A rental firm hires survey aircraft to mapping and inspection crews, who work from tracks, clearings and quarry floors. It needs a fixed-wing drone that takes off and lands vertically, because few of these sites have room for a landing run. Each aircraft passes from crew to crew. Some crews land hard, pack in a hurry and rig in poor light, so joints must be hard to get wrong. Pieces that wear or break must be replaceable at the depot with ordinary metric hand tools.

The maker is a light-airframe workshop with machining, sheet, tube, wood and plastics work, composites, printing and electronics assembly. It has regular suppliers of castings, mouldings, engines and avionics.

| Need | Target or limit |
|---|---|
| Volume | 80 aircraft a year |
| Payload | up to 10 kg |
| Survey camera, supplied by the firm | 120 × 120 × 83 mm, 580 g, 12 V, four M4 threads on a 90 mm square; clear view down and obliquely to all sides |
| Endurance with full payload | 5 h at 25 m/s |
| Take-off mass | 40 kg at most |
| Hover | 3 min in each flight |
| Landing | sink of 2 m/s at 40 kg, then flies again |
| Flight load | 3 g, with a factor of 1.5 |
| Span | 4.2 m at most |
| Largest piece when packed | 2.2 × 0.8 × 0.8 m |
| Rigging | two people, 15 min, wings fitted without tools |
| Depot chargers | 50.4 V, 16 A |
| Control after the main power source fails | 10 min |
| Environment | −10 to 40 °C, light rain, dust |

## Design

**1. What 40 kg asks for**

- Hover on four rotors: 40 × 9.81 / 4 = 98 N each.
- Cruise: assuming a lift-to-drag ratio of 10 and a propeller efficiency of 0.6, 39 N × 25 m/s / 0.6 = 1.6 kW at the shaft, or 8.2 kWh in 5 h.
- Landing: ½ × 40 × 2² = 80 J.

**2. Petrol for hours, batteries for minutes**

At 250 Wh/kg, batteries for the cruise would weigh 33 kg. Petrol at 0.5 kg/kWh weighs 4.1 kg. A 60 cc twin gives 5 N m at 7,500 rpm, or 3.9 kW, and drives a pusher propeller directly.

Hover takes about 6.9 kW (952 W ideal a rotor, at an overall efficiency of 0.55), which that engine could not generate. Two 6-cell, 18 Ah packs in series therefore feed the lift motors. Twelve cells also suit the 50.4 V charger. At 155 A, 80% of the charge lasts 5.6 min.

**3. Two wings, so that no rotor hangs on a long boom**

A single wing near the centre of mass would need booms reaching about 800 mm each way, with 78 N m at their roots in hover. With a wing at each end, the front motor is 217 mm ahead of its wing's joiner and the rear one 253 mm behind, so the twist is 21 and 25 N m. The rear span is 3,744 mm. The wings total about 1.4 m², a lift coefficient of 0.73 at 25 m/s.

The packs lie in the nose for balance. I estimate the centre of mass at y = 866 without fuel and the neutral point at 885. That margin is small and must be checked by weighing and, for the neutral point, by flight trials.

**4. Lift units under the pods**

- Torque: 98 N on a 736 mm rotor takes about 3.5 N m at an estimated 3,950 rpm (952 W / 0.66 / 414 rad/s). The motor is rated at 3.2 N m and peaks at 6.5, so hover at full mass is short-time duty.
- Structure: peak torque means about 180 N of thrust. Two 2 mm cheeks of 7075 carry each motor. At worst, across the cable holes of the rear ones, they bear 180 × 197 / 410 mm³ = 86 MPa. They also cool the controller.
- Ground: all four rotors are canted 8°. The front ones' outer tips stand about 115 mm up.

**5. Wing roots that one pin locks**

Each pair of panels slides onto a 25 mm carbon joiner, 300 mm engaged on each side. A 12 mm torsion pin stops rotation, a keyed plug mates blind, and one ball lock pin holds the panel. With about 100 N of lift at 0.71 m, the rear joiner bears 71,000 / 770 mm³ = 92 MPa for each g.

**6. Skins that spring back**

Carbon laminate is lighter, but a knock can crack it unseen, and 18 large skins an aircraft make 1,440 lay-ups a year. Vacuum-formed PC dents or springs back, and a mould cycle is short. It costs mass: a 1.4 mm shell weighs 1.7 kg/m².

The skins need stiffening, so carbon caps on webs carry the wings' bending. Nine plywood frames and four carbon longerons carry the fuselage. Printed or formed strips behind the seams give the glue a proper lap.

**7. Surfaces free to grow**

Each elevator and aileron has its own servo and equal 27 mm arms. An aileron needs about 0.5 N m at 35 m/s (750 Pa × 0.043 m² × 0.048 m × 0.3). The servo gives 1.1 continuously and 3.2 at peak. A clip locates the inner end. Over 50 K, 910 mm of PC grows 3.0 mm, and the tip gap is 3.5. The throttle servo gives 0.17 N m, peak 0.5; the butterfly's torque must be measured.

**8. Landing on three springs**

A leg that gave only 10 mm would see about 41 g. One 10 mm leaf of 7075 forms both legs and gives an estimated 46 mm under 1,200 N a foot, taking 55 J in all. The ventral fin's foot is a sprung skid that takes the rest in 33 mm of its 35. Peak load on the airframe is (2 × 1,200 + 2,100) / 392 = 11.5 g.

The leaf is widest at its bolts. Across the holes, 1,200 × 255 / 879 mm³ = 348 MPa, against a yield of 503. A level landing leaves the pusher 48 − 33 = 15 mm off the ground. A few degrees nose-up, turning blades would strike and throw splinters, so the autopilot stops the engine in the hover, before the last descent, and the starter parks the blades level. It waits 10 s there for this and doesn't go by height, because its barometer can drift by 10 m in 5 h. A trial must confirm the 10 s. The backup pack then feeds the avionics.

**9. Fuel and payload leave by one hatch**

Two closed bulkheads part the 10-litre HDPE tank from the avionics and packs. Its only opening is on top. The tank stands on a tray, and the payload hangs below. Two 15 × 15 × 1 aluminium tubes carry about 19 kg at 11.5 g; with the load spread evenly, 1,072 × 274 / 8 / 245 mm³ = 150 MPa each, against 240.

Four soft dampers carry the camera. Heavier loads settle on four rubber rings, so 10 kg sinks 1.5 mm.

**10. Leads and hoses**

- Power for the rear lift motors runs on the port side of the tank, signals and the generator's cable on the starboard side. Ignition leads stay aft.
- The fuel hose has a dry-break coupling just above the hatch.
- A 44 Wh backup pack feeds the avionics and servos if the generator stops. Its 2 Ah last 15 min at the 8 A for which that supply is sized.
- Master, arming and kill switches sit in wells in the starboard flank, between the wings.

**Making, at 80 a year**

- Shells, wing skins, surface skins and nose strips: PC, vacuum-formed, then routed.
- Fins, pods, fairings, hatches and bosses: PA12, powder-printed. They have many shapes and few copies, and hollows need a way out for powder.
- Frames, trays and most ribs: plywood, laser-cut with tabs and half laps, then varnished.
- Cheeks, horns, clamps and payload plate: laser-cut aluminium. The legs are laser-cut, rolled and edge-polished.
- Bushes, spacers and pins: turned. Motor blocks: milled.
- Tank: rotomoulded, with a spin-welded neck.
- Bought: engine, motors, controllers, propellers, servos, carbon tube and strip, packs, avionics.

**Assembly and service**

1. Fit out trays, bulkheads and hardpoint on the bench.
2. Bond the frames from the nose aft, then the belly, upper shell and fins.
3. Bolt on the legs and bond on the root fairings. Fit the engine through the open tail.
4. Hang the avionics through the hatches.
5. Leak-test tank and tray on the bench, then raise them through the payload hatch. Four screws hold them.
6. Bond each wing panel in a jig. Tips, surfaces, pod bottoms and motors stay removable.
7. Slide on the wings, load packs and payload, then fit the propellers.
8. Weigh the aircraft, engrave its fuel plate and stick it to the port flank.

One screw frees the skid and its spring. Its rubber shoe is cut off and renewed.

**Check**

The model below still lacks the screwed fins, wing sockets and pin bushes, the differing propeller bolt circles, the lock pins' tethers, the window's skirt and the sealed motor bearings. These hold up its release.

| Target | Verdict |
|---|---|
| 80 a year | Not shown: 1,440 skins are 28 a week, but the hours of printing and bonding must be added up |
| 10 kg payload | Static support met; vibration to be tested |
| Camera | Fixing met: 90 mm pattern. The 140 mm window clears 20° round oblique lenses drawn at 30°; the firm must confirm their angles |
| 5 h | To be tested; 4.1 kg of fuel by the sum above, without the generator. Its full 200 W would add at least 0.5 kg, and only 4.5 is allowed beside 10 kg of payload. Load and burn must be measured, and the airframe lightened if they need more |
| 40 kg | To be tested by weighing. The design mass is 22.6 kg with camera, but my sum of the pieces is nearer 26. Then 10 kg of payload leaves about 6 litres of fuel; full tank and full payload together would pass 40 kg by about 3. No need asks for both, so a plate on the port flank, above the filler, gives the fuel allowed beside each payload: 10 litres up to 7 kg, 8.5 at 8, 7 at 9 and 6 at 10 (25.4 without camera + 10 + 6 × 0.75 = 39.9 kg). The crew check it against the tank's level probe. Weighing must confirm these figures before the plate is engraved |
| 3 min hover | To be tested: 5.6 min of charge, motors above rated torque, the front ones at about 3.8 N m with full payload. If they overheat at 40 °C, they must be larger |
| 2 m/s landing | To be drop-tested; the rims of the leaf's front bolt holes may yield locally, so inspect them afterwards. Their fatigue life must be worked out, and the leaf widened there if it is short |
| 3 g × 1.5 | To be proof-loaded; rear joiner at 415 MPa, a strength its maker must first confirm |
| Span | Met: 3.74 m |
| Packed size | Met: fuselage 1.97 × 0.65 × 0.69 m |
| Rigging | No tools for the wings: met; time to be tested |
| Joints hard to get wrong | Partly missed: plugs are keyed, but lift propellers of either hand fit every motor. Their bolt circles must differ. A front lock pin, 10 mm shorter, also enters a rear root but doesn't lock there, so each pin must be tethered to its own root |
| Charger | Met: 12 × 4.2 = 50.4 V, socket rated 16 A |
| 10 min of control | To be tested at full servo load |
| Depot repair with hand tools | Partly missed: legs, skid, tips, control surfaces, motors and propellers come off, but fins, pod tops and wing skins are bonded. For pod tops and wing skins the depot stocks whole wing panels to exchange. The fins must be screwed on, with the ventral joint worked out for the skid's 2,100 N. So must the wing sockets and pin bushes, which wear at each rigging and are bonded into the root fairings |
| Environment | To be tested. The camera window leaves the fuel bay open to spray, and the lift motors are open to rain and dust. The window needs a splash skirt that still drains the bay, and the motors sealed bearings |

Petrol attacks PC. The shell relies on its paint, and the filler stands in a nylon hatch, clear of it. Stressed, painted samples must withstand petrol before release.

design.py (build123d, millimetres) builds the pieces and their assembly, and ends with product, the parts list, where each made piece names the folder of its shop programs. Its other words: bodies: what moves as one, the first standing still; joins: how the copies of a body hold; joints: a tree, each at 0 in the pose drawn; stops: copies that meet at the end of a range; loops: pins that close a linkage; springs: their two ends; cables: drawn only; order: each copy with the way it comes from, and how far; show: about six seconds of the product at work; carries: the load of its use; yearly: how many are made in a year; spec: the ratings, loads, sizes and flows of such a product; drives: what moves each axis; tools: tool points with their payload; balances: it walks, flies, swims or balances. Part 1 of 5:

FILE: design.py
"""Tandem-wing petrol-electric VTOL drone. x runs toward the port tips, y aft, z up from the floor."""
from functools import cache
from math import acos, asin, atan, atan2, copysign, cos, degrees, exp, hypot, radians, sin, sqrt, tan
from types import SimpleNamespace

from build123d import *


# ---------------------------------------------------------------- sizes of the skin
SHELL = 1.4
SKIN = 0.75
MOULDING, VENTRAL_WALL = 1, 1.3
BOND = 0.12  # glue line on curved faces
SEAM, SKIN_SEAM = 0.06, 0.08  # half the glue line between two halves, and between a wing's skins
BAND_DRAFT = 0.16  # the inside of a shell opens this much toward its rim
# Every bond is made on bare, sanded faces: paint and varnish are masked off the lands, and seams and fillets are filled and coated once they are bonded.
# Only the self-adhesive fuel plate lies on the paint, which keeps petrol off the shell.
# A strip lies behind each seam, pilots both halves and joins them in a lap. For the fuselage: first y, last y, and the lap on each shell
SEAM_STRIPS = {"nose": (42, 385, 10), "battery": (388, 655, 10), "tank": (658, 982, 10), "service": (985, 1362, 10), "wing": (1381, 1640, 21), "engine": (1646, 1740, 10)}
SEAM_STRIP_T, NOSE_STRIP_T, NOSE_STRIP_DEEP = 0.8, 0.5, 7.5  # a wing's nose strip ends this far behind the leading edge, for a lap of 8 to 12 on each skin
CUTTER_R = 3.5  # inside corners of routed openings

# Lofting rows: y, half width, top, bottom, height of the widest line.
HULL = SimpleNamespace(
    rows=[(22, 0, 331, 331, 331), (52, 60, 371, 298, 331), (150, 107, 417, 268, 334), (260, 134, 466, 242, 341),
          (400, 154, 504, 207, 356), (560, 168, 523, 175, 375), (720, 172, 525, 155, 391), (880, 164, 514, 154, 401),
          (1040, 147, 497, 171, 403), (1200, 127, 482, 196, 399), (1360, 108, 470, 220, 386), (1520, 90, 452, 239, 365),
          (1650, 72, 431, 253, 345), (1742, 55, 408, 265, 331)],
    # y, fullness of the back, lean of the flanks: the chine grows from y 500 until just past amidships, and runs on to the rear wing
    chine=[(500, 0.66, 0.03), (950, 0.56, 0.15)], flanks=(0.7, 0.9), belly=0.8, band=3.5, sections=60)
FRONT_POD = SimpleNamespace(
    rows=[(-14, 0, 230, 230, 230), (-2, 26, 243, 220, 231), (32, 44, 259, 218, 236), (82, 52, 272, 224, 246),
          (150, 55, 285, 239, 261), (232, 53, 296, 252, 275), (265, 49, 296, 252, 274), (290, 42, 291, 255, 273),
          (318, 32, 281, 263, 272)],
    chine=[(0, 0.7, 0), (300, 0.7, 0)], flanks=(0.8, 0.8), belly=0.72, band=0, sections=26)
REAR_POD = SimpleNamespace(
    rows=[(1834, 0, 342, 342, 342), (1822, 11, 351, 338, 343), (1785, 26, 365, 334, 345), (1728, 42, 383, 330, 349),
          (1660, 55, 399, 331, 354), (1600, 64, 406, 336, 359), (1535, 61, 402, 341, 367), (1490, 52, 393, 346, 371),
          (1448, 36, 382, 364, 374)],
    chine=[(1400, 0.6, 0), (1800, 0.6, 0)], flanks=(0.7, 0.8), belly=0.72, band=0, sections=26)

# Wing section, as Bezier poles: along the chord, half thickness over thickness, camber over chord, and how a wall moves each pole.
FOIL_ALONG = (0, 0, 0.1, 0.3, 0.6, 1)
FOIL_THICK = (0, 0.286, 0.572, 0.633, 0.465, 0)
FOIL_CAMBER = (0, 0, 0.012, 0.03, 0.025, 0)
FOIL_WALL = ((1, 0), (1, 1.3), (0, 1), (0, 1), (0, 1), (0, 1))

# Wings. Stations are x; sections are (leading edge, chord, thickness, rise) in the wing's own frame, which starts at the root's nose.
# A fairing's rows are a station, its section, and how far its back swells into the fuselage.
FRONT = SimpleNamespace(
    nose=(194, 278), incidence=5, root=220, tip=1345, half_span=1410,
    root_section=(0, 262, 42, 0), tip_section=(119, 129, 17.5, 0),
    cap=(0.75, 14, 5),  # roundness, rake and rise of the tip
    fairing=[(50, -46, 436, 42, 8, 46), (100, -30, 394, 44, 2, 36), (140, -16, 338, 44, -1, 17), (180, -5, 282, 43, 0, 3), (220, 0, 262, 42, 0, 0)],
    wall=MOULDING, pod=FRONT_POD, pod_x=610, motor=(605, 82, 208),
    sleeve_y=105, spar_y=165, stub_y=80, way_y=60, spar_z=3.5, way_z=0.5,
    ribs=dict(root=220, inner=330, sleeve=520, outer=1030, tip=1290), lighten={198: 13}, joiner=(25, 22),
    main_y=141, strip=(10, 1.5), stringers={}, lock_grip=20,  # the main spar's line and its caps; foam stringers: y, from x, to x
    surface=720, servo=(114, 2.5), hinges={"middle": 310},  # the hinges between a surface's ends, along its hinge line
    notch=(-20, 80, 74), cheek=(183, 78),  # the beam leaves the skins from y to y above and below; its span inside the wing
    arm=[(256, 288), (114, 260), (55, 256), (55, 232), (114, 236.5), (170, 246.5), (210, 254.5), (256, 261), (268, 260.9)], esc=(176, 259, 10))
REAR = SimpleNamespace(
    nose=(1335, 378), incidence=4, root=200, tip=1810, half_span=1872,
    root_section=(0, 302, 47, 0), tip_section=(19, 146, 18.5, 0),
    cap=(0.5, 16, 1),
    fairing=[(40, -60, 400, 62, 6, 37), (88, -42, 370, 58, 4, 22), (125, -18, 332, 52, 1, 7), (162, -4, 310, 48.5, 0, 1), (200, 0, 302, 47, 0, 0)],
    wall=MOULDING, pod=REAR_POD, pod_x=630, motor=(625, 1700, 314),
    sleeve_y=112, spar_y=70, stub_y=146, way_y=168, spar_z=4, way_z=4,
    ribs=dict(root=200, inner=310, sleeve=500, middle=1210, outer=1520, tip=1755), lighten={38: 20, 208: 16}, joiner=(25, 21),
    main_y=83, strip=(15, 1.5), stringers={"inner": (185, 313, 500), "fore": (125, 657, 830), "aft": (185, 657, 870)}, lock_grip=30,
    surface=900, servo=(132, 4.5), hinges={"second": 310, "third": 620},
    notch=(330, 192, 164), cheek=(52, 160),
    arm=[(1526, 379), (1600, 376), (1668, 369), (1727, 363), (1727, 339), (1668, 342), (1600, 345), (1506, 357)], esc=(1605, 357, -3))

# Fins: z, leading edge, trailing edge, thickness.
DORSAL = [(405, 1215, 1709, 56), (445, 1290, 1707, 45), (485, 1372, 1708, 34), (525, 1450, 1717, 26), (570, 1533, 1735, 20),
          (610, 1594, 1767, 15), (645, 1650, 1798, 10.5), (672, 1714, 1821, 6.5), (686, 1772, 1832, 3.5), (692, 1806, 1837, 1.6)]
VENTRAL = [(275, 1222, 1700, 46), (220, 1305, 1706, 40), (160, 1397, 1720, 35), (85, 1510, 1738, 30), (42, 1570, 1747, 28)]
BLUNT_FOIL = ((0, 0), (0, 0.33), (0.1, 0.55), (0.5, 0.55), (0.95, 0.5), (1, 0))  # the ventral fin's section, as poles: along the chord, half thickness over thickness
FIN_SOLID_FROM = (630, 46)  # the dorsal fin's tip and the rim of the ventral fin's mouth are solid beyond these heights
FIN_L = 378  # what the printer takes; ahead of it the strake is a piece of its own
# The end of the ventral fin is the tail skid. It slides up into the fin against a spring: a sink of 2 m/s at 40 kg takes 33 of its travel and 2.1 kN,
# puts 1.2 kN on each leg and 11 g on the airframe, and leaves the pusher 15 off the ground.
SKID = SimpleNamespace(plan=(1580, 1727, 23), top=72, travel=35, play=0.4, nose=(1622, 36), heel=(1719, 16), deck=4, floor=3, rib=1.2, cells=(1590, 1612, 1660, 1684, 1712))
SKID_Y, SKID_SPRING, SKID_POCKET = 1636, (16, 76, 64, 66), (19, 80)  # the spring's width, length, fitted and free height, and the room that it bulges into
SKID_GUIDE, SKID_SEAT, SKID_WASHER = (6, 4.2, 73), 63, (9, 4.3, 0.8)  # the tube that guides the spring, the height at which its washer stops the skid, and that washer
SKID_ROOF, SKID_RING = (3, 5, 14), 4  # over the spring: thickness, its rib's width, and the height at which the firewall's post bears; the upper guide
SHOE_T, SHOE_ENDS = 6, (1624, 1717)  # rubber under the tail skid
SKID_ROOF_Z = SKID.top + SKID_SPRING[2]

# ---------------------------------------------------------------- sizes of the structure
PLY, THICK_PLY = 3, 6
PLAY = 0.2  # of tabs, tubes and plugs in cut holes
CLEAR = {2: 2.4, 3: 3.4, 4: 4.5, 5: 5.5, 6: 6.6}  # clearance holes, ISO 273 medium
PITCH = {2: 0.4, 3: 0.5, 4: 0.7, 5: 0.8, 6: 1}

# Fuselage frames and what ties them together
PACK_STOP, PACK_FRAME, NOSE_FRAME, LEG_FRAME, FRONT_BULKHEAD, REAR_BULKHEAD, SPAR_FRAME, FIN_FRAME, FIREWALL = 82, 160, 269, 385, 655, 982, 1378, 1535, 1640
NOSE_FRAME_BACK = NOSE_FRAME + THICK_PLY  # the legs bear on this frame
RING, BAR, POST, TAB = 19, 24, 20, 20  # widths of a frame's rim, bars and posts, and of a tab
LONGERON_D, LONGERON_BORE, LONGERON_PLUG = 12, 10, (9.8, 6, 1)  # a plug's diameter, its length and the height of its head
MAIN_LONGERON, TAIL_LONGERON = (112, 372), (54, 312)  # x, z
FRONT_CARRY, REAR_CARRY = 70, (47, 378)  # x of the webs and of the ribs that carry a joiner, z of the ribs' tabs
PACK_TRAY, FORE_TRAY, AFT_TRAY = (60, 295, 28), (110, 452, 76), (70, 345, 20)  # half width, underside, x of the tabs
TONGUE = (50, 300)  # the fore tray reaches through the leg frame to carry the backup pack: width, first y
TUNNEL, PACK_TRAY_END = (134.4, 74), 342  # the packs slide into the nose through windows of this size, which are lined with foam
FIN_POSTS = {(FIN_FRAME, 1): (14, 555), (FIN_FRAME, -1): (17, 120), (FIREWALL, 1): (6.5, 612), (FIREWALL, -1): (12.5, SKID_ROOF_Z + SKID_ROOF[2] + SEAM)}  # half width, end
FIREWALL_WAYS = [(19, 396), (-19, 396), (17, 275), (-17, 275)]
WAY_D = 15  # cable ways
LOOM_WAY, HOSE_WAY = (126, 402), (121, 300)  # x, z of the only holes in the two bulkheads that shut the fuel bay
LOOM_GROMMET, FIREWALL_GROMMET, HOSE_GROMMET = (22, 26, 30), (12, 15, 18), (8, 11, 14)  # bore, hole, outside

# Belly hatches: first and last y, width
BATTERY_HATCH, PAYLOAD_HATCH, SERVICE_HATCH = (402, 641, 190), (665, 975, 226), (1000, 1260, 152)
HATCH_R, HATCH_GAP, HATCH_RIM, HATCH_SCREW_IN, HATCH_SCREW_X = 18, 0.5, 12, 6, 36
SILL = (12, 6, 1.6)  # lap on the shell, ledge, thickness
CAMERA_WINDOW = 140  # clears 20 degrees round the axes of the oblique lenses
PITOT_Z, PITOT_D, PITOT_L, PITOT_WAY = 325, 7.4, 18, (8, 377)  # a port flush with the nose; diameter and height of the way for its hose
PITOT_BOSS = (24, 33, 11)  # width, last y, height
STATIC_AT, STATIC_D, TEE_ARM = (1200, 360), 5, 12  # y, z of a flush static port in each flank

# Wing joints and spars: outside diameter, bore
SLEEVE, SPAR, TIP_SPAR = (28, 25.1), (16, 12), (11.9, 10)
JOINER_SHORT, SLEEVE_SHORT = 3, 1.5  # what a joiner falls short of each stop, where foam takes up its tolerance, and a centre sleeve of each root
STOP_DEEP = 6  # of a stop in its sleeve
TIP_SPAR_OUT, SPIGOT = 15, 13  # past the skins, into the tip; the tip's spigot
# Main spar: at 40 kg the rear caps bear 45 MPa and the skins 0.8 MPa for each g. The skins are bonded to caps, ribs and stringers at 45 C, so they lie taut when cooler.
BOSS_L, BOSS_WALL, BOSS_LINK, WEB_GROOVE = 23, 2.5, 16, 6  # the bosses of the root and sleeve ribs, and how deep a web enters them
INNER_WEB_T, WEB_FLANGE = 2, 1  # the inner web's flanges are as wide as the caps: at 6 g their glue bears 1.5 MPa
WEB_T, WEB_HOLES, STRINGER_T = 3, (0.55, 0.85), 6  # the outer web, and the size and pitch of its holes over its height
SLEEVE_COLLAR = (34, 20, 30, 2.5)  # diameter, length, reach and thickness of its flange
TORSION_PIN, PIN_BUSH = (11.94, 50, 28), (14, 12, 10)  # diameter, length bonded in the spar, length in the fairing; its bush
PIN_HOLLOW = (8, 40)  # in the bonded end
LOCK_X, LOCK_D, LOCK_PAST, LOCK_POCKET = 15, 5, 6.2, 8  # the lock pin: inboard of the root, diameter, end of its grip above the spar's axis, room for its balls
ROOT_GAP, ROOT_WALL = 0.2, 2.2
PLUG, SOCKET, CONTACT_Y = (34, 13), (38, 17), 7

# Control surfaces
HINGE_AT, SHROUD, SURFACE_RANGE = 0.75, 3, 20  # fraction of the chord; the skins end this far ahead; degrees each way
HORN_X, HORN_T, HORN_R, DOWEL_Y, END_PLUG = 1, 3, 27, 15, 16
WEB_AHEAD, LUG_T, PIN_D, PIVOT_D = 10, 4, 3, 3.3  # the web stands this far ahead of the hinge line; a hinge's lug, pin and eye
TIP_FLOAT, LUG_FLOAT, CLIP_X = 3.5, 2.5, -4.5  # a clip on the inner pin locates a surface, which is free to grow at the tip and at the lugs
SERVO_OPENING, COVER_LAP, COVER_T = (-54, 24, 58), 10, 1.2  # from and to along the hinge line, and across it
LINK_T, SHOULDER = 4.5, 5
SERVO = SimpleNamespace(case=(40.4, 20), ears=54.5, holes=(49.5, 10), hole=3.4, ear=2.5, up=10, down=26.7, axis=10.1, collar=(13, 1.6), spline=(5.9, 3.8), screw=3)
MICRO_SERVO = SimpleNamespace(case=(22.8, 12.2), ears=32.3, holes=(27.8, 0), hole=2.2, ear=2.5, up=6.8, down=15.9, axis=6.1, collar=(11.6, 4), spline=(4.8, 3), screw=2)

# Lift units. Heights are along the motor's axis, from its mounting face.
CANT = 8
ROTOR_D, BELL_D, BELL_FACE, HUB_T, CLAMP_T = 736, 87, -40, 10, 3
MOTOR_CIRCLE, HUB_CIRCLE = 32, 23  # four M4 each
CHEEK_GAP, CHEEK_T = 46, 2
BLOCK_Z, BLOCK_FLOOR, BLOCK_TOP, BLOCK_L, BLOCK_CHANNEL = 28, 33, 48, 48, 31
BLOCK_SCREW, BLOCK_WAIST = (18, 39.5), 20  # y, height; the flanks are cut away over this length between the screws
SPACER_RING = (40, 24, 1)  # outside, bore, depth of its seat in the block
SPACER_FLUTE = (36, 1.25)  # a flute between each two screws lightens it: radius, and the wall left at the bore
ESC, ESC_SCREW, POD_SCREW = (92, 19), (36, -5), (22, 3)  # length, height; y, z of its screws; y and grip of those that hold the pod's bottom
POD_COVER = (54, 50, 10)
POD_LIP, POD_LIP_HALF = 0.6, 36  # a pod runs out on its wing in an edge this thick, so far to each side
COVER_SCREW_Z = 63
COLLAR = (43.5, 37, -6, 35)  # radius at the mouth and inside the pod, and their heights
# Blades: radius, chord, pitch angle, thickness, height.
LIFT_BLADE = [(10, 24, 0, 7, 0), (40, 38, 12, 7.5, -1), (80, 57, 16, 6.5, 1.5), (130, 61, 14, 5.5, 2.5), (210, 53, 10, 4.2, 3), (300, 39, 7.5, 3, 4), (ROTOR_D / 2, 26, 6, 1.8, 4)]
PUSHER_BLADE = [(10, 30, 0, 15, 0), (45, 38, 28, 13, 0), (90, 42, 30, 9, 0), (150, 38, 21, 6.5, 0), (215, 28, 15, 4.5, 0), (260, 18, 12, 3, 0), (280, 9, 11, 1.6, 0)]

# Legs
LEG_Y, LEG_Z, LEG_T, LEG_TIP_W = 316, 202, 10, 16
LEG_FLAT, LEG_BEND_R, LEG_SPLAY, LEG_L, LEG_SWEEP = 72, 80, 43, 253, 92
LEG_ROLLED = radians(LEG_SPLAY) * (LEG_BEND_R + LEG_T / 2)
LEG_LOAD = 1200  # newtons on each foot in a sink of 2 m/s at 40 kg
LEG_BOLTS, LEG_BUSH = (58, 13), (10, 18, 2, 18)  # x, y; a bush's shank, its flange and the flange's height, depth of its thread
HARDPOINT, HARDPOINT_WEB, HARDPOINT_FLANGE = (46, 252), (3.5, 318), (16, 2.5)  # the hardpoint's width and top; its webs' thickness and top; their flanges
TENON, TENON_X, TENON_Z, HARDPOINT_WAY = (10, 8), 76, (272, 305), (356, 284, 34)  # each flange has two tenons through its frame; y, z and size of a web's opening
FOOT_R, FOOT_L, FOOT_SOCKET = 13, 62, 16
SADDLE = (144, 48)
BOW_FRONT, BOW_WAIST, BOW_SHOULDER = 35, 21, 30  # from LEG_Y: the bow's front edge at its middle; its rear edge there, and beside the bolts
BOW_REAR_R, BOW_SHOULDER_R = 4000, 12  # a leg's rear edge, and its blend into the waist
PANEL, PANEL_WAY = (40, 38, 372, 186), (26, 18, 372)  # width, length, y, underside of the charge panel; the opening over it
# The switches stand in wells in the starboard flank, between the wings and over 400 from every rotor disc
SWITCH_Y, SWITCH_Z, WELL_D, WELL_DEEP, WELL_WALL = {"Master": 1030, "Arming": 1075, "Kill": 1120}, 364, 34, 17, 1.5

# Engine. Its own frame starts where the cylinders' axis crosses the crankshaft.
ENGINE_Y, ENGINE_Z = 1778, 328
CYLINDER_D, ENGINE_HALF_WIDTH, STACK_X, STACK_D, STACK_TOP = 62, 100, 52, 21, 150
PUSHER_Y, PUSHER_HUB_T, PUSHER_ANGLE, PUSHER_CIRCLE, SPINNER = 127, 20, 0, 29, (58, 68)  # the pusher is drawn as it is parked, level
ISOLATOR = SimpleNamespace(d=20, high=20, plate=3, thread=6, stud=10, deep=7, flats=21, waist=20)
WIDE_WASHER = (18, 6.4, 1.6)  # ISO 7093 M6
FIREWALL_BUSH, ENGINE_STUD = (12, 22, 2, 10, 5), (25, 11)  # shank, flange and its height, boss and its height; the stud's length, and how much of it lies in the bush
BUSH_PRESS = 0.08  # a bush's shank is this much larger than its hole, before it is knurled
ENGINE_BOLTS, ENGINE_FLANGE = (30, 37), (53, 8)  # x, z: a key passes the cylinders; the flange's face and thickness
ENGINE_SPACER = (10, ENGINE_Y - ENGINE_FLANGE[0] - FIREWALL - THICK_PLY - WIDE_WASHER[2] - ISOLATOR.high, 14)  # across flats, length, depth of its threads
THROTTLE_AT, THROTTLE_SERVO_AT, THROTTLE_ARM = (8, 64), (-3, -48, 64), 11

# Tank, packs, payload and avionics
TANK, TANK_Y, TANK_R, TANK_WALL = (200, 284, 218), 820, 46, 3  # 10 litres under 4% of air
TANK_NECK, NECK_FOOT, NECK_THREAD = (56, 13, 48, 4), (72, 2.5), 10  # S56 x 4 neck: outside, height, mouth, pitch; its foot and the length of its thread
NECK_GASKET, MODULE_FLANGE = 1.6, 3  # the gasket as squeezed
MODULE_PORTS = (11, 12)  # pitch of the nipples, and their height over the neck
TANK_TRAY, TANK_SCREWS = (103, 254, 140), (95, 137)  # half width, underside, half length; its four screws
TRAY_BEAM, BEAM_KEYWAY = (15, 1), 11
TRAY_WINDOW = (72, 110)  # between the tank's pads
TANK_LUG, CHOCK = (30, 100, 2, 16, 10), (24, 112, 2)  # a lug's base, and its arm's width and height; a chock's width, start and play
FUEL_BRACKET, FILLER_X, VENT_X = (68, 24, 938, 168), 14, -16  # width, length, y, underside
FUEL_PLATE = (70, 50, 0.5, 330)  # on the port flank, above the filler: length, height, thickness, z
COUPLING_X, COUPLING_Z, COUPLING_EAR, BRACKET_WALL = 46, 215, 24, 2.5  # the feed's coupling lies to port of the bracket, the tank's socket to starboard
PAD_L, SIDE_PAD_L, PAD_T, PAD_SQUEEZE = 122, 60, 4, 1
TANK_PAD_X, TANK_PAD_L, TANK_PAD_T = 50, 60, 6  # under the tank's stiff corners, near the beams
STRAP_W, STRAP_T, TANK_STRAPS, STRAP_SLOT = 20, 1.2, (745, 895), (82, 4.5)  # the slots lie inside the beams: x of their inner edge, width
# Packs, avionics and camera lie forward, which brings the centre of mass, without fuel, to y 866. The neutral point, fuselage included, is at y 885.
PACK, PACK_X = (64, 190, 68), 32.2
PACK_Y = PACK_STOP + PLY + PAD_T - PAD_SQUEEZE + PACK[1] / 2
GATE, GATE_PEGS, GATE_SCREW_Y = (120, 5, 18), (40, 287), 328
BACKUP, BACKUP_Y = (36, 88, 38), 328
PAYLOAD_Y, PAYLOAD_PLATE, DAMPER_SQUARE, CAMERA, CAMERA_SQUARE = 760, (170, 3), 150, (120, 83), 90
# The camera hangs on four dampers of 6 N/mm, which tune it to 29 Hz, a third of the engine's cruising speed. From 2.4 kg the plate settles on four rubber rings of 30 N/mm
# under it, which carry in compression: 10 kg sinks 1.5 and is tuned to 19 Hz, and a landing squeezes the rings by less than half.
DAMPER = SimpleNamespace(d=15, high=15, plate=1.5, thread=4, stud=10, deep=4, flats=0, waist=7)
CATCH_AT, CATCH_HOLE, SNUBBER, SNUBBER_GAP = (75, 56), 7, (14, 4.5, 10), 1  # the screws that carry the rings; a ring's outside, bore and height
CATCH_WASHER = (12, 4.3, 1)  # ISO 7093 M4
BOARD, BOARD_AT, BOARD_HOLES, STANDOFF_L = (90, 160, 1.6), (0, 494), (80, 150), 10
BUS_AT, BUS_BASE, BUS_BAR, BUS_APART, BUS_PITCH, BUS_ENDS = (80, 545), (104, 62, 8), (100, 16, 3), 44, 16, 46
LUG_TONGUE, LOCK_WASHER = (12, 2.5), (9.2, 5.1, 1.2)
AUTOPILOT, AUTOPILOT_AT, GEL_T = (50, 70, 22), (0, 614), 6
# Sockets on the power board: x, y from its middle, as seen from below
BOARD_SOCKETS = {"radio": (38, -54), "payload": (38, -26), "fuel level": (38, 1), "switches": (37, 27), "engine": (37, 53),
                 "front wings": (-37, -52), "contactor": (-37, -22), "receiver": (-38, 12), "rear wings": (-37, 49),
                 "backup": (20, -73), "autopilot": (-12, 71), "generator": (22, 73)}
# Boxes that hang under a tray, with their screws over a hatch: x, y, width, length, height
CONTACTOR, RADIO, GENERATOR_CONTROLLER = (80, 449, 58, 66, 40), (-80, 456, 56, 80, 20), (-80, 550, 58, 96, 25)
RECEIVER, ENGINE_CONTROLLER, IGNITION = (36, 1052, 56, 80, 14), (-36, 1054, 56, 84, 22), (0, 1210, 44, 66, 24)
BOX_EAR, RECEIVER_DOME = 4, (50, 12)  # under a box's screws; the dome looks up through the tray

# ---------------------------------------------------------------- lofting


def between(rows, t, knots=None):
    """The row at t on a smooth curve through the rows."""
    knots = knots or [r[0] for r in rows]
    k = min(sum((t - v) * (knots[-1] - knots[0]) > 0 for v in knots[1:]), len(rows) - 2)

    def rate(i, j):
        a = min(max(i - 1, 0), len(rows) - 3)
        (p, q, r), (u, v, w) = knots[a:a + 3], (row[j] for row in rows[a:a + 3])
        return (v - u) / (q - p) + ((w - v) / (r - q) - (v - u) / (q - p)) / (r - p) * (2 * knots[i] - p - q)

    h = knots[k + 1] - knots[k]
    s = (t - knots[k]) / h
    return [(1 + 2 * s) * (1 - s) ** 2 * rows[k][j] + s * (1 - s) ** 2 * h * rate(k, j) + s * s * (3 - 2 * s) * rows[k + 1][j] + s * s * (s - 1) * h * rate(k + 1, j)
            for j in range(1, len(rows[0]))]


def steps(a, b, n):
    return [a + (b - a) * k / (n - 1) for k in range(n)]


def blossom(poles, turns):
    for t in turns:
        poles = [tuple(u + (v - u) * t for u, v in zip(p, q)) for p, q in zip(poles, poles[1:])]
    return poles[0]


def stretch(poles, a, b):
    """The poles of the same Bezier curve from a to b."""
    n = len(poles) - 1
    return [blossom(poles, [a] * (n - k) + [b] * k) for k in range(n + 1)]


def height(poles, along):
    """Where a Bezier curve stands at this value of its first coordinate."""
    a, b, n = 0, 1, len(poles) - 1
    for _ in range(30):
        t = (a + b) / 2
        a, b = (t, b) if (blossom(poles, [t] * n)[0] - along) * (poles[-1][0] - poles[0][0]) < 0 else (a, t)
    return blossom(poles, [t] * n)[1]


def closed(*curves):
    """A wire of Bezier curves, joined by straight lines where they don't meet."""
    edges = []
    for poles, after in zip(curves, curves[1:] + curves[:1]):
        edges.append(Edge.make_bezier(*map(Vector, poles)) if len(poles) > 2 else Edge.make_line(*poles))
        if (Vector(poles[-1]) - Vector(after[0])).length > 1e-6:
            edges.append(Edge.make_line(poles[-1], after[0]))
    return Wire(edges)


def station(form, y, wall=0.0):
    """Half width, top, bottom and widest line of a fuselage or pod at y, wall inside its skin."""
    nose, way = form.rows[0][0], copysign(1, form.rows[1][0] - form.rows[0][0])
    knots = [sqrt(abs(r[0] - nose)) for r in form.rows]
    row = lambda d: between(form.rows, sqrt(max(d, 0)), knots)
    depth = (y - nose) * way
    sizes = row(depth)
    for j, out in enumerate((1, 1, -1) if wall else ()):
        lean = 0
        for _ in range(6):
            d = max(depth - wall * sin(lean), 0.002)
            lean = atan(out * (row(d + 0.001)[j] - row(d - 0.001)[j]) / 0.002)
        sizes[j] = row(depth - wall * sin(lean))[j] - out * wall * cos(lean)
    return sizes


def band(form, y):
    """The wall stands upright this far to each side of the seam, where its flange is routed off."""
    return form.band * (1 - exp(-abs(y - form.rows[0][0]) / 2) * 0.8)


def arch(form, y, side, wall=0.0, sizes=None):
    """Poles (x, z) of the back (side 1) or belly (side -1) at y."""
    half, top, bottom, mid = sizes or station(form, y, wall)
    (y0, crown0, lean0), (y1, crown1, lean1) = form.chine
    t = min(max((y - y0) / (y1 - y0), 0), 1)
    t = t * t * (3 - 2 * t)
    mid += side * band(form, y)
    high, flank, crown = (top - mid, form.flanks[0], crown0 + (crown1 - crown0) * t) if side > 0 else (bottom - mid, form.flanks[1], form.belly)
    right = [(half, mid), (half - (lean0 + (lean1 - lean0) * t) * flank * abs(high), mid + flank * high), (crown * half, mid + (1.6 - flank / 2) * high)]
    return right + [(-x, z) for x, z in right[::-1]]


def stations(form, wall=0.0, past=0.0):
    nose, tail = form.rows[0][0], form.rows[-1][0]
    first, length = wall + 0.25, abs(tail - nose) + past
    return [nose + copysign(first + (length - first) * 1.08 * t ** 3 / (t * t + 0.08), tail - nose) for t in steps(0, 1, form.sections)]


def body(form, wall=0.0, ys=None, past=0.0):
    """The whole of a fuselage or pod, wall inside its skin."""
    ring = lambda y: closed(*([(x, y, z) for x, z in arch(form, y, side, wall)][::side] for side in (1, -1)))
    return Solid.make_loft([ring(y) for y in ys or stations(form, wall, past)])


@cache
def half_hull(side, wall=0.0, ys=None):
    """The back or belly of the fuselage. With a wall it is the room inside, which runs past the rim and the open tail."""
    wires = []
    for y in ys or stations(HULL, wall, 3 * bool(wall)):
        half, _, _, mid = station(HULL, y, wall)
        rim = mid - side * 3 if wall else mid + side * SEAM
        half += BAND_DRAFT * bool(wall)
        wires.append(closed([(x, y, z) for x, z in arch(HULL, y, side, wall)], [(-half, y, rim), (half, y, rim)]))
    return Solid.make_loft(wires)


def hull_part(y0, y1, wall):
    return body(HULL, wall, steps(y0, y1, 14))


def hull_z(x, y, side, wall=0.0):
    return height(arch(HULL, y, side, wall), x)


def section(wing, x):
    t = (x - wing.root) / (wing.tip - wing.root)
    return [a + (b - a) * t for a, b in zip(wing.root_section, wing.tip_section)]


def foil(sizes, side, wall=0.0, cambered=True, sweep=1.0):
    """Poles (y, z) of the upper (side 1) or lower (side -1) face of a wing section, wall inside its skin."""
    nose, chord, thick, rise, *swell = sizes
    thick += 2 * sum(swell) * (side > 0)
    return [(nose + chord * along + wall * dy * sweep, rise + chord * camber * cambered + side * (thick * half + SKIN * along - wall * dz))
            for along, half, camber, (dy, dz) in zip(FOIL_ALONG, FOIL_THICK, FOIL_CAMBER, FOIL_WALL)]


def foil_wire(x, sizes, wall=0.0, start=0.0, end=1.0):
    """A whole wing section at x, between these fractions of its chord."""
    return closed(*([(x, y, z) for y, z in stretch(foil(sizes, side, wall), sqrt(start), sqrt(end))][::side] for side in (1, -1)))


def wing_frame(wing):
    return Location((0, *wing.nose), (-wing.incidence, 0, 0))


def blunt_foil(nose, tail, thick, wall=0.0, sweep=1.0):
    return [(nose + (tail - nose) * along + wall * (dy * sweep - 1.5 * (along > 0.9)), thick * half + SKIN * along - wall * dz * (along < 1))
            for (along, half), (dy, dz) in zip(BLUNT_FOIL, FOIL_WALL)]


def fin_foil(rows, z, wall=0.0):
    """Poles (y, x) of the port face of a fin at height z."""
    nose, tail, thick = between(rows, z)
    sweep = min(hypot(1, (between(rows, z + 0.1)[0] - between(rows, z - 0.1)[0]) / 0.2), 3)
    return blunt_foil(nose, tail, thick, wall, sweep) if rows is VENTRAL else foil((nose, tail - nose, thick, 0), 1, wall, False, sweep)


def mirrored(piece):
    with BuildPart() as part:
        add(piece)
        mirror(about=Plane.YZ, mode=Mode.REPLACE)
    return part.part


def moved(place, point):
    return (place * Location(point)).position


def other_side(place, flip="y", thick=0):
    """The place that mirrors this one across the centre line, for a piece that is symmetric along its own axis flip (or is its mirrored twin, for x)."""
    plane, across = Plane(place), lambda v: Vector(-v.X, v.Y, v.Z)
    return Location(Plane(across(plane.origin + plane.z_dir * thick), across(plane.x_dir) * (-1 if flip == "x" else 1), across(plane.z_dir) * (-1 if flip == "z" else 1)))


def pair(place, flip="y", thick=0):
    return [place, other_side(place, flip, thick)]


def facing(at, z_dir, x_dir=None):
    return Location(Plane(at, x_dir, z_dir))


def slab(sketch, thick):
    """A flat piece, as it is cut from sheet."""
    with BuildPart() as part:
        extrude(sketch, amount=thick, dir=(0, 0, 1))
    return part.part


def outline(points):
    return Face(Wire.make_polygon(points))


def both(x, y):
    return [(x, y), (-x, y)]


def square(side):
    return [(a * side / 2, b * side / 2) for a in (1, -1) for b in (1, -1)]


def on_circle(d, start=45):
    return [(d / 2 * cos(radians(start + 90 * k)), d / 2 * sin(radians(start + 90 * k))) for k in range(4)]


UP, DOWN = (Align.CENTER, Align.CENTER, Align.MIN), (Align.CENTER, Align.CENTER, Align.MAX)
FLIP = Location((0, 0, 0), (180, 0, 0))

# ---------------------------------------------------------------- fuselage shells, hatches and fins


def hatch_plan(hatch, gap=0.0):
    y0, y1, width = hatch
    with BuildSketch() as plan:
        with Locations((0, (y0 + y1) / 2)):
            RectangleRounded(width + 2 * gap, y1 - y0 + 2 * gap, HATCH_R + gap)
    return plan.sketch


def hatch_screws(hatch):
    return [p for y in (hatch[0] + HATCH_SCREW_IN, hatch[1] - HATCH_SCREW_IN) for p in both(HATCH_SCREW_X, y)]


def underside(level, x, y):
    """A place on a face that looks down, whose height is level(x, y): z points outward, y aft."""
    across, along = Vector(2, 0, level(x + 1, y) - level(x - 1, y)), Vector(0, 2, level(x, y + 1) - level(x, y - 1))
    out = along.cross(across).normalized()
    return facing((x, y, level(x, y)), out, along.cross(out))


def on_belly(x, y):
    return underside(lambda x, y: hull_z(x, y, -1), x, y)


def flank_x(y, z):
    """The half width of the belly at this height."""
    return height([(z, x) for x, z in stretch(arch(HULL, y, -1), 0, 0.5)], z)


def on_flank(y, z):
    """A place on the port flank; z points outward."""
    out = Vector(2, flank_x(y - 1, z) - flank_x(y + 1, z), flank_x(y, z - 1) - flank_x(y, z + 1)).normalized()
    return facing((flank_x(y, z), y, z), out, Vector(0, 0, 1).cross(out))


def well_mouth(y):
    return facing((-flank_x(y, SWITCH_Z), y, SWITCH_Z), (-1, 0, 0), (0, 1, 0))


def leg_bolts():
    return [p for s in (1, -1) for p in both(LEG_BOLTS[0], LEG_Y + s * LEG_BOLTS[1])]


def shell_openings(side):
    """What is routed through a shell, seen from above."""
    with BuildSketch() as plan:
        for y, thick in ((FIN_FRAME, PLY), (FIREWALL, THICK_PLY)):
            with Locations((0, y + thick / 2)):
                RectangleRounded(2 * FIN_POSTS[y, side][0] + 2, 9, CUTTER_R)
        if side < 0:
            for hatch in (BATTERY_HATCH, PAYLOAD_HATCH, SERVICE_HATCH):
                add(hatch_plan(hatch, HATCH_GAP))
            with Locations((0, PANEL_WAY[2])):
                RectangleRounded(*PANEL_WAY[:2], 6)
    return plan.sketch


def belly_holes():
    """Drilled through the lower shell: the place, whose z points outward, and the diameter."""
    legs = [(Location((x, y, hull_z(x, y, -1))) * FLIP, LEG_BUSH[0] + 0.5) for x, y in leg_bolts()]
    wells = [(well_mouth(y) * Location((0, 0, 1)), WELL_D) for y in SWITCH_Y.values()]
    static = [(place, STATIC_D + 0.2) for place in pair(on_flank(*STATIC_AT))]
    return legs + wells + static + [(facing((0, HULL.rows[0][0] + 1, PITOT_Z), (0, -1, 0), (1, 0, 0)), PITOT_D + 0.1)]


def flank_holes(side):
    """Drilled across a shell for the joiners and the cables; the rear ones straddle the seam: y, z, diameter."""
    return [(*wing_point(wing, 0, y, z)[1:], d) for wing in (FRONT, REAR)[side > 0:] for y, z, d in ((wing.sleeve_y, wing.spar_z, SLEEVE[0] + 2), (wing.way_y, wing.way_z, 22))]


def routed_shell(side):
    with BuildPart() as part:
        add(half_hull(side) - half_hull(side, SHELL))
        extrude(shell_openings(side).moved(Location((0, 0, 340))), amount=250, dir=(0, 0, side), mode=Mode.SUBTRACT)
    return part.part


def make_shell(side):
    with BuildPart() as part:
        add(routed_shell(side))
        for y, z, d in flank_holes(side):
            with Locations((0, y, z)):
                Cylinder(d / 2, 400, rotation=(0, 90, 0), mode=Mode.SUBTRACT)
        for place, d in belly_holes() if side < 0 else ():
            with Locations(place):
                Cylinder(d / 2, 16, mode=Mode.SUBTRACT)
    return part.part


def seam_face(y, lap, wall):
    """Curves (x, z) of the port flank, wall inside its skin, from lap under the seam to lap over it."""
    mid, runs = station(HULL, y)[3], []
    for side in (-1, 1):
        poles = arch(HULL, y, side, wall)
        turn = height([(z, t) for (_, z), t in zip(stretch(poles, 0, 0.5), steps(0, 0.5, 6))], mid + side * lap)
        runs.append(stretch(poles, 0, turn)[::side])
    return runs


def make_seam_strip(kind):
    """Bonded behind the seam of the two shells."""
    first, last, lap = SEAM_STRIPS[kind]

    def ring(y):
        outer, inner = (seam_face(y, lap, SHELL + BOND + t) for t in (0, SEAM_STRIP_T))
        return closed(*([(x, y, z) for x, z in poles] for poles in (*outer, *(poles[::-1] for poles in inner[::-1]))))

    with BuildPart() as part:
        add(Solid.make_loft([ring(y) for y in steps(first + PLAY, last - PLAY, 20 if kind == "nose" else 8)]))
        for y, z, d in flank_holes(1):
            with Locations((0, y, z)):
                Cylinder(d / 2, 400, rotation=(0, 90, 0), mode=Mode.SUBTRACT)
    return part.part


def hatch_stations(hatch):
    return tuple(steps(hatch[0] - 30, hatch[1] + 30, 9))


def make_hatch(hatch):
    """As thick as the shell, or, if it has no window, thinner inside its rim."""
    ys = hatch_stations(hatch)
    with BuildPart() as part:
        extrude(hatch_plan(hatch), amount=300)
        add(half_hull(-1, 0, ys), mode=Mode.INTERSECT)
        add(half_hull(-1, SHELL, ys), mode=Mode.SUBTRACT)
        if hatch != PAYLOAD_HATCH:
            add(slab(hatch_plan(hatch, -HATCH_RIM), 300) & half_hull(-1, MOULDING, ys), mode=Mode.SUBTRACT)
        with BuildSketch():
            with Locations(*hatch_screws(hatch)):
                Circle(CLEAR[4] / 2)
            if hatch == PAYLOAD_HATCH:
                with Locations((0, PAYLOAD_Y)):
                    RectangleRounded(CAMERA_WINDOW, CAMERA_WINDOW, HATCH_R)  # it also airs and drains the fuel bay
                with Locations((0, FUEL_BRACKET[2])):
                    SlotOverall(56, 24)  # for the filler and the vent
        extrude(amount=300, mode=Mode.SUBTRACT)
    return part.part


def hatch_fixings(hatch):
    return [on_belly(x, y) for x, y in hatch_screws(hatch)]


def make_sill(hatch):
    """Bonded inside an opening of the belly: the ledge that its hatch is screwed to."""
    (lap, ledge, thick), ys = SILL, hatch_stations(hatch)
    frames = (LEG_FRAME, FRONT_BULKHEAD, REAR_BULKHEAD, SPAR_FRAME)
    first, last = max(y for y in frames if y < hatch[0]) + PLY, min(y for y in frames if y > hatch[1])
    seats = [place * Location((0, 0, -SHELL - BOND - 0.3)) for place in hatch_fixings(hatch)]
    with BuildPart() as part:
        with BuildSketch():
            add(hatch_plan(hatch, lap))
            with Locations((0, (first + last) / 2)):
                Rectangle(400, last - first - 2 * PLAY, mode=Mode.INTERSECT)
            add(hatch_plan(hatch, -ledge), mode=Mode.SUBTRACT)
            with Locations(*hatch_screws(hatch)):
                Circle(5.5)
        extrude(amount=300)
        add(half_hull(-1, SHELL + BOND, ys), mode=Mode.INTERSECT)
        add(half_hull(-1, SHELL + BOND + thick, ys), mode=Mode.SUBTRACT)
        with Locations(*seats):
            Cylinder(4.5, 5.5, align=DOWN)
            Cylinder(2, 16, mode=Mode.SUBTRACT)  # M3 inserts
    return part.part


def make_pitot_boss():
    """Backs the thin nose round the pitot port."""
    width, end, high = PITOT_BOSS
    with BuildPart() as part:
        with BuildSketch(Plane.XZ.offset(-end)):
            with Locations((0, PITOT_Z)):
                RectangleRounded(width, high, 2)
                Circle(PITOT_D / 2 + 0.15, mode=Mode.SUBTRACT)
        extrude(amount=20)
        add(body(HULL, SHELL + BOND, stations(HULL, SHELL + BOND)[:9]), mode=Mode.INTERSECT)
    return part.part


def both_faces(poles, z):
    return closed(*([(side * x, y, z) for y, x in poles][::side] for side in (1, -1)))


def fin_wire(rows, z, wall=0.0, end=1.0):
    return both_faces(stretch(fin_foil(rows, z, wall), 0, sqrt(end)), z)


def skid_face(z, wall=0.0):
    """The skid's section, wall inside its outline."""
    nose, tail, thick = SKID.plan
    return Face(both_faces(blunt_foil(nose, tail, thick, wall), z))

def make_fin(side, strake=False):
    """The dorsal fin (side 1), or the ventral fin, which guides the tail skid and seats its spring; or the strake ahead of either."""
    rows, solid_from, wall = (DORSAL, FIN_SOLID_FROM[0], MOULDING) if side > 0 else (VENTRAL, FIN_SOLID_FROM[1], VENTRAL_WALL)
    (root, *_), (end, _, tail, _) = rows[0], rows[-1]
    (width, length), (roof, rib, seat), stop = SKID_POCKET, SKID_ROOF, SKID.top + SKID.travel
    with BuildPart() as room:
        add(Solid.make_loft([fin_wire(rows, z, wall, 0.93 if side > 0 else 0.97) for z in steps(root - side, solid_from, 14)]))
        if side < 0:
            with Locations((0, SKID_Y, SKID.top - 2)):
                Box(60, 300, SKID_RING, align=DOWN, mode=Mode.SUBTRACT)  # the skid's upper guide
            with Locations((0, SKID_Y, stop)):
                Box(width + 2 * wall, length + 2 * wall, SKID_ROOF_Z - stop, align=UP, mode=Mode.SUBTRACT)  # the spring's pocket, whose rim stops the skid
            with Locations((0, SKID_Y, SKID_ROOF_Z)):
                Box(60, length + 2 * wall, roof, align=UP, mode=Mode.SUBTRACT)
                Box(60, 2 * (FIREWALL + THICK_PLY + 2 - SKID_Y), seat, align=UP, mode=Mode.SUBTRACT)  # the firewall's post stands on this
            with BuildSketch(Plane.YZ):
                with Locations((SKID_Y, SKID_ROOF_Z)):
                    Trapezoid(length + 2 * wall, seat, 40, align=(Align.CENTER, Align.MIN))
            extrude(amount=rib / 2, both=True, mode=Mode.SUBTRACT)
    with BuildPart() as part:
        add(Solid.make_loft([fin_wire(rows, end + (root - end) * t ** 1.4) for t in steps(1, 0, 24 if side > 0 else 9)]))
        add(room.part, mode=Mode.SUBTRACT)
        if side < 0:
            extrude(skid_face(0, -SKID.play), amount=stop, dir=(0, 0, 1), mode=Mode.SUBTRACT)
            with Locations((0, SKID_Y, SKID_ROOF_Z)):
                Box(width, length, SKID_ROOF_Z - stop + 1, align=DOWN, mode=Mode.SUBTRACT)
                Cylinder(2.5, seat - 5, align=UP, mode=Mode.SUBTRACT)  # M4 insert
        add(hull_part(1180, 1740, -BOND), mode=Mode.SUBTRACT)
        split(bisect_by=Plane.XZ.offset(FIN_L - tail + BOND * strake), keep=Keep.TOP if strake else Keep.BOTTOM)
    return part.part


def skid_body(wall=0.0, low=SHOE_T, high=SKID.top):
    """The skid's outside, or its room: a runner with a raked nose and heel."""
    (nose, tail, _), (toe, rake), (heel, rise) = SKID.plan, SKID.nose, SKID.heel
    with BuildPart() as part:
        extrude(skid_face(low, wall), amount=high - low, dir=(0, 0, 1))
        split(bisect_by=Plane((0, toe, SHOE_T), z_dir=(0, rake - SHOE_T, toe - nose)).offset(2 * wall))
        split(bisect_by=Plane((0, heel, SHOE_T), z_dir=(0, SHOE_T - rise, tail - heel)).offset(2 * wall))
    return part.part


def make_skid():
    """The foot of the ventral fin. One screw from below holds it in, and frees it and its spring."""
    cells = [(a + SKID.rib / 2, b - SKID.rib / 2) for a, b in zip(SKID.cells, SKID.cells[1:])]
    bore = SKID_WASHER[0] / 2 + 0.3
    with BuildPart() as room:
        with BuildSketch():
            for first, last in cells:
                with Locations((0, (first + last) / 2)):
                    Rectangle(40, last - first)
            with Locations((0, SKID_Y)):
                Circle(bore + VENTRAL_WALL, mode=Mode.SUBTRACT)
                Rectangle(40, SKID.rib, mode=Mode.SUBTRACT)
        extrude(amount=SKID.top)
        add(skid_body(VENTRAL_WALL, SHOE_T + SKID.floor, SKID.top - SKID.deck), mode=Mode.INTERSECT)
    with BuildPart() as part:
        add(skid_body())
        add(room.part, mode=Mode.SUBTRACT)
        with Locations((0, SKID_Y, 0)):
            Cylinder(bore, SKID_SEAT, align=UP, mode=Mode.SUBTRACT)
            Cylinder(SKID_GUIDE[0] / 2 + 0.3, SKID.top, align=UP, mode=Mode.SUBTRACT)
        with Locations(*[(0, cell.center().Y, SKID.top) for cell in room.solids()]):
            Cylinder(2, SKID.deck + 1, align=DOWN, mode=Mode.SUBTRACT)  # the powder leaves here
    return part.part


def make_skid_shoe():
    """Cut off and renewed when it is worn."""
    first, last = SHOE_ENDS
    with BuildSketch() as plan:
        add(skid_face(0, 0.5))
        with Locations((0, (first + last) / 2)):
            Rectangle(40, last - first, mode=Mode.INTERSECT)
        with Locations((0, SKID_Y)):
            Circle(SKID_WASHER[0] / 2 + 0.5, mode=Mode.SUBTRACT)
    return slab(plan.sketch, SHOE_T)


# ---------------------------------------------------------------- frames, trays and ribs of the fuselage


def frame_face(y, thick, rim=0.0):
    """The room inside the shell over a frame's thickness, less a rim."""
    a, b = (station(HULL, v, SHELL + BOND) for v in (y, y + thick))
    sizes = (min(a[0], b[0]) - rim, min(a[1], b[1]) - rim, max(a[2], b[2]) + rim, min(a, b)[3])
    return Face(Wire(closed(*([(x, z, 0) for x, z in arch(HULL, y, side, sizes=sizes)][::side] for side in (1, -1))).edges()))


def notched_face(y, thick):
    """A frame's outline, notched where the seam strips run past it."""
    narrow = min(y, y + thick, key=lambda v: station(HULL, v)[0])
    with BuildSketch() as plan:
        add(frame_face(y, thick))
        for first, last, lap in SEAM_STRIPS.values():
            if first < y < last:
                edge = [blossom(poles, [t] * 5) for poles in seam_face(narrow, lap + 0.5, SHELL + BOND + SEAM_STRIP_T + SEAM) for t in steps(0, 1, 4)]
                points = [*edge, (200, edge[-1][1]), (200, edge[0][1])]
                add([outline(points[::-1]), outline([(-x, z) for x, z in points])], mode=Mode.SUBTRACT)
    return plan.sketch


def fin_post(y, thick, side):
    """The tongue of a frame that stands in a fin."""
    widest, end = FIN_POSTS[y, side]
    rows, wall, foot = (DORSAL, MOULDING, hull_z(0, y, 1) - 8) if side > 0 else (VENTRAL, VENTRAL_WALL, hull_z(0, y, -1) + 8)
    edge = [(min(widest, *(height(fin_foil(rows, z, wall + BOND), v) for v in (y, y + thick))), z) for z in steps(foot, end, 8)]
    points = edge + [(-x, z) for x, z in edge[::-1]]
    return outline(points[::side])


def frame(y, trays=(), carry=None, longerons=(), ways=(), tunnel=False, hardpoint=False, ply=PLY):
    """A ring frame, with a bar for each tray, posts for the carrying ribs or the legs' hardpoint, and a window that guides the packs. With ways (x, z, diameter) it is a closed wall."""
    packs = (0, PACK_TRAY[1] + TUNNEL[1] / 2)
    with BuildSketch() as window:
        add(frame_face(y, ply, RING))
        for (_, z, _), thick in trays:
            with Locations((0, z + thick / 2)):
                Rectangle(400, BAR, mode=Mode.SUBTRACT)
        if carry or hardpoint:
            with Locations(*both(TENON_X if hardpoint else carry[0] + 5.5, 340)):
                Rectangle(POST, 400, mode=Mode.SUBTRACT)
        if tunnel:
            with Locations(packs):
                Rectangle(TUNNEL[0] + 2 * POST, TUNNEL[1] + 2 * POST, mode=Mode.SUBTRACT)
        if MAIN_LONGERON in longerons:
            with Locations(*both(MAIN_LONGERON[0] + 38, MAIN_LONGERON[1])):
                RectangleRounded(100, BAR + 2, 8, mode=Mode.SUBTRACT)
    with BuildSketch() as plan:
        add(notched_face(y, ply))
        for side in (1, -1) if y == FIN_FRAME else ():
            add(fin_post(y, PLY, side))
        if not ways:
            add([face for face in window.faces() if face.area > 1200], mode=Mode.SUBTRACT)
        for x, z, d in ways:
            with Locations((x, z)):
                Circle(d / 2, mode=Mode.SUBTRACT)
        if y == LEG_FRAME:
            with Locations((0, FORE_TRAY[1] + PLY / 2)):
                Rectangle(TONGUE[0] + PLAY, PLY + PLAY, mode=Mode.SUBTRACT)
        for (_, z, tab_x), thick in trays:
            with Locations(*both(tab_x, z + thick / 2)):
                Rectangle(TAB + PLAY, thick + PLAY, mode=Mode.SUBTRACT)
        if carry:
            with Locations(*both(carry[0] + PLY / 2, carry[1])):
                Rectangle(PLY + PLAY, TAB + PLAY, mode=Mode.SUBTRACT)
        if hardpoint:
            with Locations(*[p for z in TENON_Z for p in both(TENON_X, z)]):
                Rectangle(TENON[0] + 2 * PLAY, TENON[1] + 2 * PLAY, mode=Mode.SUBTRACT)
        for x, z in longerons:
            with Locations(*both(x, z)):
                Circle((LONGERON_D + PLAY) / 2, mode=Mode.SUBTRACT)
        if tunnel:
            with Locations(packs):
                Rectangle(*TUNNEL, mode=Mode.SUBTRACT)
            with Locations((0, PITOT_WAY[1])):
                Circle(PITOT_WAY[0] / 2, mode=Mode.SUBTRACT)
    return slab(plan.sketch, ply)


def make_pack_stop():
    with BuildSketch() as plan:
        add(notched_face(PACK_STOP, PLY))
        with Locations(*both(PACK_TRAY[2], PACK_TRAY[1] + PLY / 2)):
            Rectangle(TAB + PLAY, PLY + PLAY, mode=Mode.SUBTRACT)
        with Locations((0, PITOT_WAY[1])):
            Circle(PITOT_WAY[0] / 2, mode=Mode.SUBTRACT)
    return slab(plan.sketch, PLY)


def make_pack_frame():
    return frame(PACK_FRAME, tunnel=True)


def make_nose_frame():
    return frame(NOSE_FRAME, longerons=[MAIN_LONGERON], tunnel=True, hardpoint=True, ply=THICK_PLY)


def make_leg_frame():
    return frame(LEG_FRAME, [(FORE_TRAY, PLY)], longerons=[MAIN_LONGERON], hardpoint=True)


def loom_ways():
    return [(x, z, LOOM_GROMMET[1]) for x, z in both(*LOOM_WAY)]


def make_front_bulkhead():
    return frame(FRONT_BULKHEAD, [(FORE_TRAY, PLY)], longerons=[MAIN_LONGERON], ways=loom_ways())


def make_rear_bulkhead():
    return frame(REAR_BULKHEAD, [(AFT_TRAY, PLY)], longerons=[MAIN_LONGERON, TAIL_LONGERON], ways=[*loom_ways(), (*HOSE_WAY, HOSE_GROMMET[1])])


def make_spar_frame():
    return frame(SPAR_FRAME, [(AFT_TRAY, PLY)], REAR_CARRY, [TAIL_LONGERON])


def make_fin_frame():
    return frame(FIN_FRAME, carry=REAR_CARRY, longerons=[TAIL_LONGERON])


def engine_bolts(level=0.0):
    return [p for s in (1, -1) for p in both(ENGINE_BOLTS[0], level + s * ENGINE_BOLTS[1])]


def make_firewall():
    with BuildSketch() as plan:
        add(frame_face(FIREWALL, THICK_PLY))
        for side in (1, -1):
            add(fin_post(FIREWALL, THICK_PLY, side))
        with Locations(*engine_bolts(ENGINE_Z)):
            Circle((FIREWALL_BUSH[0] - BUSH_PRESS) / 2, mode=Mode.SUBTRACT)
        with Locations(*both(*TAIL_LONGERON)):
            Circle((LONGERON_D + PLAY) / 2, mode=Mode.SUBTRACT)
        with Locations(*FIREWALL_WAYS):
            Circle(FIREWALL_GROMMET[1] / 2, mode=Mode.SUBTRACT)
    return slab(plan.sketch, THICK_PLY)


def make_longeron_plug():
    """Bonded into each end of a tail longeron, so that no duct joins the fuel bay to the engine bay."""
    d, length, head = LONGERON_PLUG
    with BuildPart() as part:
        Cylinder(d / 2, length, align=DOWN)
        chamfer(part.edges().sort_by(Axis.Z)[0], 0.5)
        Cylinder(LONGERON_D / 2, head, align=UP)
    return part.part


def make_rear_carry_rib():
    """Takes the rear joiner's sleeve and hands its load to two frames."""
    with BuildSketch() as plan:
        with Locations(((SPAR_FRAME + PLY + FIN_FRAME) / 2, REAR_CARRY[1])):
            Rectangle(FIN_FRAME - SPAR_FRAME + PLY, TAB)
            with Locations((0, -4)):
                Rectangle(FIN_FRAME - SPAR_FRAME - PLY, 64)
        for y, z, d in ((REAR.sleeve_y, REAR.spar_z, SLEEVE[0] + PLAY), (REAR.way_y, REAR.way_z, 24)):
            with Locations(wing_point(REAR, 0, y, z)[1:]):
                Circle(d / 2, mode=Mode.SUBTRACT)
    return slab(plan.sketch, PLY)


def make_sleeve_collar():
    """Hands the twist of a centre sleeve to a carrying rib."""
    d, length, reach, thick = SLEEVE_COLLAR
    with BuildPart() as part:
        with BuildSketch():
            with Locations((reach / 2 - 3, 0)):
                SlotCenterToCenter(reach - 6, d)
        extrude(amount=thick)
        Cylinder(d / 2, length, align=UP)
        Hole((SLEEVE[0] + 2 * PLAY) / 2)
        chamfer(part.edges().filter_by(GeomType.CIRCLE).sort_by(SortBy.RADIUS)[:2], 0.5)
    return part.part


def tray_blank(tray, y0, y1):
    half, _, tab_x = tray
    with BuildSketch() as plan:
        with Locations((0, (y0 + y1) / 2)):
            Rectangle(2 * half, y1 - y0)
        with Locations(*both(tab_x, (y0 + y1) / 2)):
            Rectangle(TAB, y1 - y0 + 2 * PLY)
    return plan.sketch


def box_screws(box):
    """A screw at each end of a box."""
    x, y, _, length, _ = box
    return [(x, y + s * (length / 2 - 6)) for s in (1, -1)]


def board_screws():
    return [(BOARD_AT[0] + a * BOARD_HOLES[0] / 2, BOARD_AT[1] + b * BOARD_HOLES[1] / 2) for a in (1, -1) for b in (1, -1)]


def bus_screws():
    return [(BUS_AT[0], BUS_AT[1] + s * 40) for s in (1, -1)]


FORE_BOXES, AFT_BOXES = (CONTACTOR, RADIO, GENERATOR_CONTROLLER), (RECEIVER, ENGINE_CONTROLLER, IGNITION)
AFT_WINDOWS = [(0, 1136, 104, 56), (0, 1306, 104, 104), *[(x, 1209, 26, 66) for x in (39, -39)]]  # x, y, width, length


def fore_screws():
    return [p for box in FORE_BOXES for p in box_screws(box)] + bus_screws()


def aft_screws():
    return [p for box in AFT_BOXES for p in box_screws(box)]


def damper_points():
    return [(x, PAYLOAD_Y + y) for x, y in square(DAMPER_SQUARE)]


def tank_screws():
    return [p for s in (-1, 1) for p in both(TANK_SCREWS[0], TANK_Y + s * TANK_SCREWS[1])]


def catch_points(y=0.0):
    return [p for s in (1, -1) for p in both(CATCH_AT[0], y + s * CATCH_AT[1])]


def make_pack_tray():
    start = PACK_STOP + PLY
    with BuildSketch() as plan:
        with Locations((0, (start + PACK_TRAY_END) / 2)):
            Rectangle(2 * PACK_TRAY[0], PACK_TRAY_END - start)
        chamfer(plan.vertices().group_by(Axis.Y)[-1], 30)
        chamfer(plan.vertices().group_by(Axis.Y)[0], 14)
        with Locations(*both(PACK_TRAY[2], start)):
            Rectangle(TAB, 2 * PLY)
        with Locations(*both(*GATE_PEGS)):
            Circle(3 + PLAY, mode=Mode.SUBTRACT)
        with Locations((0, GATE_SCREW_Y)):
            Circle(CLEAR[4] / 2, mode=Mode.SUBTRACT)
        for first, last in ((start + 12, PACK_FRAME - 10), (PACK_FRAME + PLY + 10, NOSE_FRAME - 10)):
            with Locations(*both(PACK_X - 3, (first + last) / 2)):
                RectangleRounded(38, last - first, 8, mode=Mode.SUBTRACT)  # the packs' hard cases span these
    return slab(plan.sketch, PLY)


def make_pack_gate():
    """Presses the packs against their pad. Its pegs take the load, and a thumb screw keeps it down."""
    (width, thick, high), face = GATE, PACK_Y + PACK[1] / 2
    with BuildPart() as part:
        with BuildSketch():
            Polygon((width / 2, face), (width / 2, face + 14), (9, GATE_SCREW_Y + 8), (-9, GATE_SCREW_Y + 8), (-width / 2, face + 14), (-width / 2, face), align=None)
        extrude(amount=4)
        with Locations((0, face + thick / 2, 0)):
            Box(width, thick, high, align=UP)
        with Locations((0, (face + GATE_SCREW_Y) / 2, 0)):
            Box(4, GATE_SCREW_Y - face, 10, align=UP)
        with Locations(*both(*GATE_PEGS)):
            Cylinder(3, PLY, align=DOWN)
        chamfer(part.edges().group_by(Axis.Z)[0], 0.6)
        with Locations((0, GATE_SCREW_Y, 0)):
            Cylinder(6, 10, align=UP)
            Cylinder(2.5, 10, align=UP, mode=Mode.SUBTRACT)  # M4 insert
    return part.part


def make_fore_tray():
    with BuildSketch() as plan:
        add(tray_blank(FORE_TRAY, LEG_FRAME + PLY, FRONT_BULKHEAD))
        with Locations((0, (TONGUE[1] + LEG_FRAME + PLY) / 2)):
            Rectangle(TONGUE[0], LEG_FRAME + PLY - TONGUE[1])
        with Locations(*board_screws(), *fore_screws()):
            Circle(CLEAR[3] / 2, mode=Mode.SUBTRACT)
        with Locations(*[(0, BACKUP_Y + s * (BACKUP[0] / 2 + 1.5)) for s in (1, -1)]):
            Rectangle(STRAP_W + 2, 3, mode=Mode.SUBTRACT)
        with Locations(BOARD_AT):
            RectangleRounded(84, 128, 8, mode=Mode.SUBTRACT)  # air for the regulators
        for box in (RADIO, GENERATOR_CONTROLLER, CONTACTOR):
            with Locations(box[:2]):
                RectangleRounded(box[2] - 20, box[3] - 32, 8, mode=Mode.SUBTRACT)
    return slab(plan.sketch, PLY)


def make_tank_tray():
    """Lies on two beams, which four screws hold to the lugs; it drops out through the payload hatch with the tank and all its fittings."""
    half, _, end = TANK_TRAY
    with BuildSketch() as plan:
        with Locations((0, TANK_Y)):
            Rectangle(2 * half, beam_l())
        fillet(plan.vertices(), 8)
        with Locations(*[(0, TANK_Y + s * (end + 10)) for s in (1, -1)]):
            RectangleRounded(110, 20, 4, mode=Mode.SUBTRACT)
        with Locations(*[p for y in TANK_STRAPS for p in both(STRAP_SLOT[0] + STRAP_SLOT[1] / 2, y)]):
            Rectangle(STRAP_SLOT[1], STRAP_W + 2, mode=Mode.SUBTRACT)
        with Locations(*damper_points(), *catch_points(PAYLOAD_Y)):
            Circle(CLEAR[4] / 2, mode=Mode.SUBTRACT)
        with Locations(*tank_screws()):
            Circle(CLEAR[5] / 2, mode=Mode.SUBTRACT)
        with Locations((0, TANK_Y)):
            RectangleRounded(*TRAY_WINDOW, 10, mode=Mode.SUBTRACT)
    return slab(plan.sketch, THICK_PLY)


def beam_l():
    return 2 * (TANK_SCREWS[1] + 8)


def make_tray_beam():
    """Under each edge of the tank tray. The tray's screws bear on its upper wall; z = 0 is its top."""
    side, wall = TRAY_BEAM
    with BuildPart() as part:
        Box(side, beam_l(), side, align=DOWN)
        with Locations((0, 0, -wall)):
            Box(side - 2 * wall, beam_l(), side - 2 * wall, align=DOWN, mode=Mode.SUBTRACT)
        with Locations(*[(0, s * TANK_SCREWS[1], -side) for s in (1, -1)]):
            Cylinder(CLEAR[5] / 2, side, align=UP, mode=Mode.SUBTRACT)
            Cylinder(BEAM_KEYWAY / 2, wall, align=UP, mode=Mode.SUBTRACT)
    return part.part
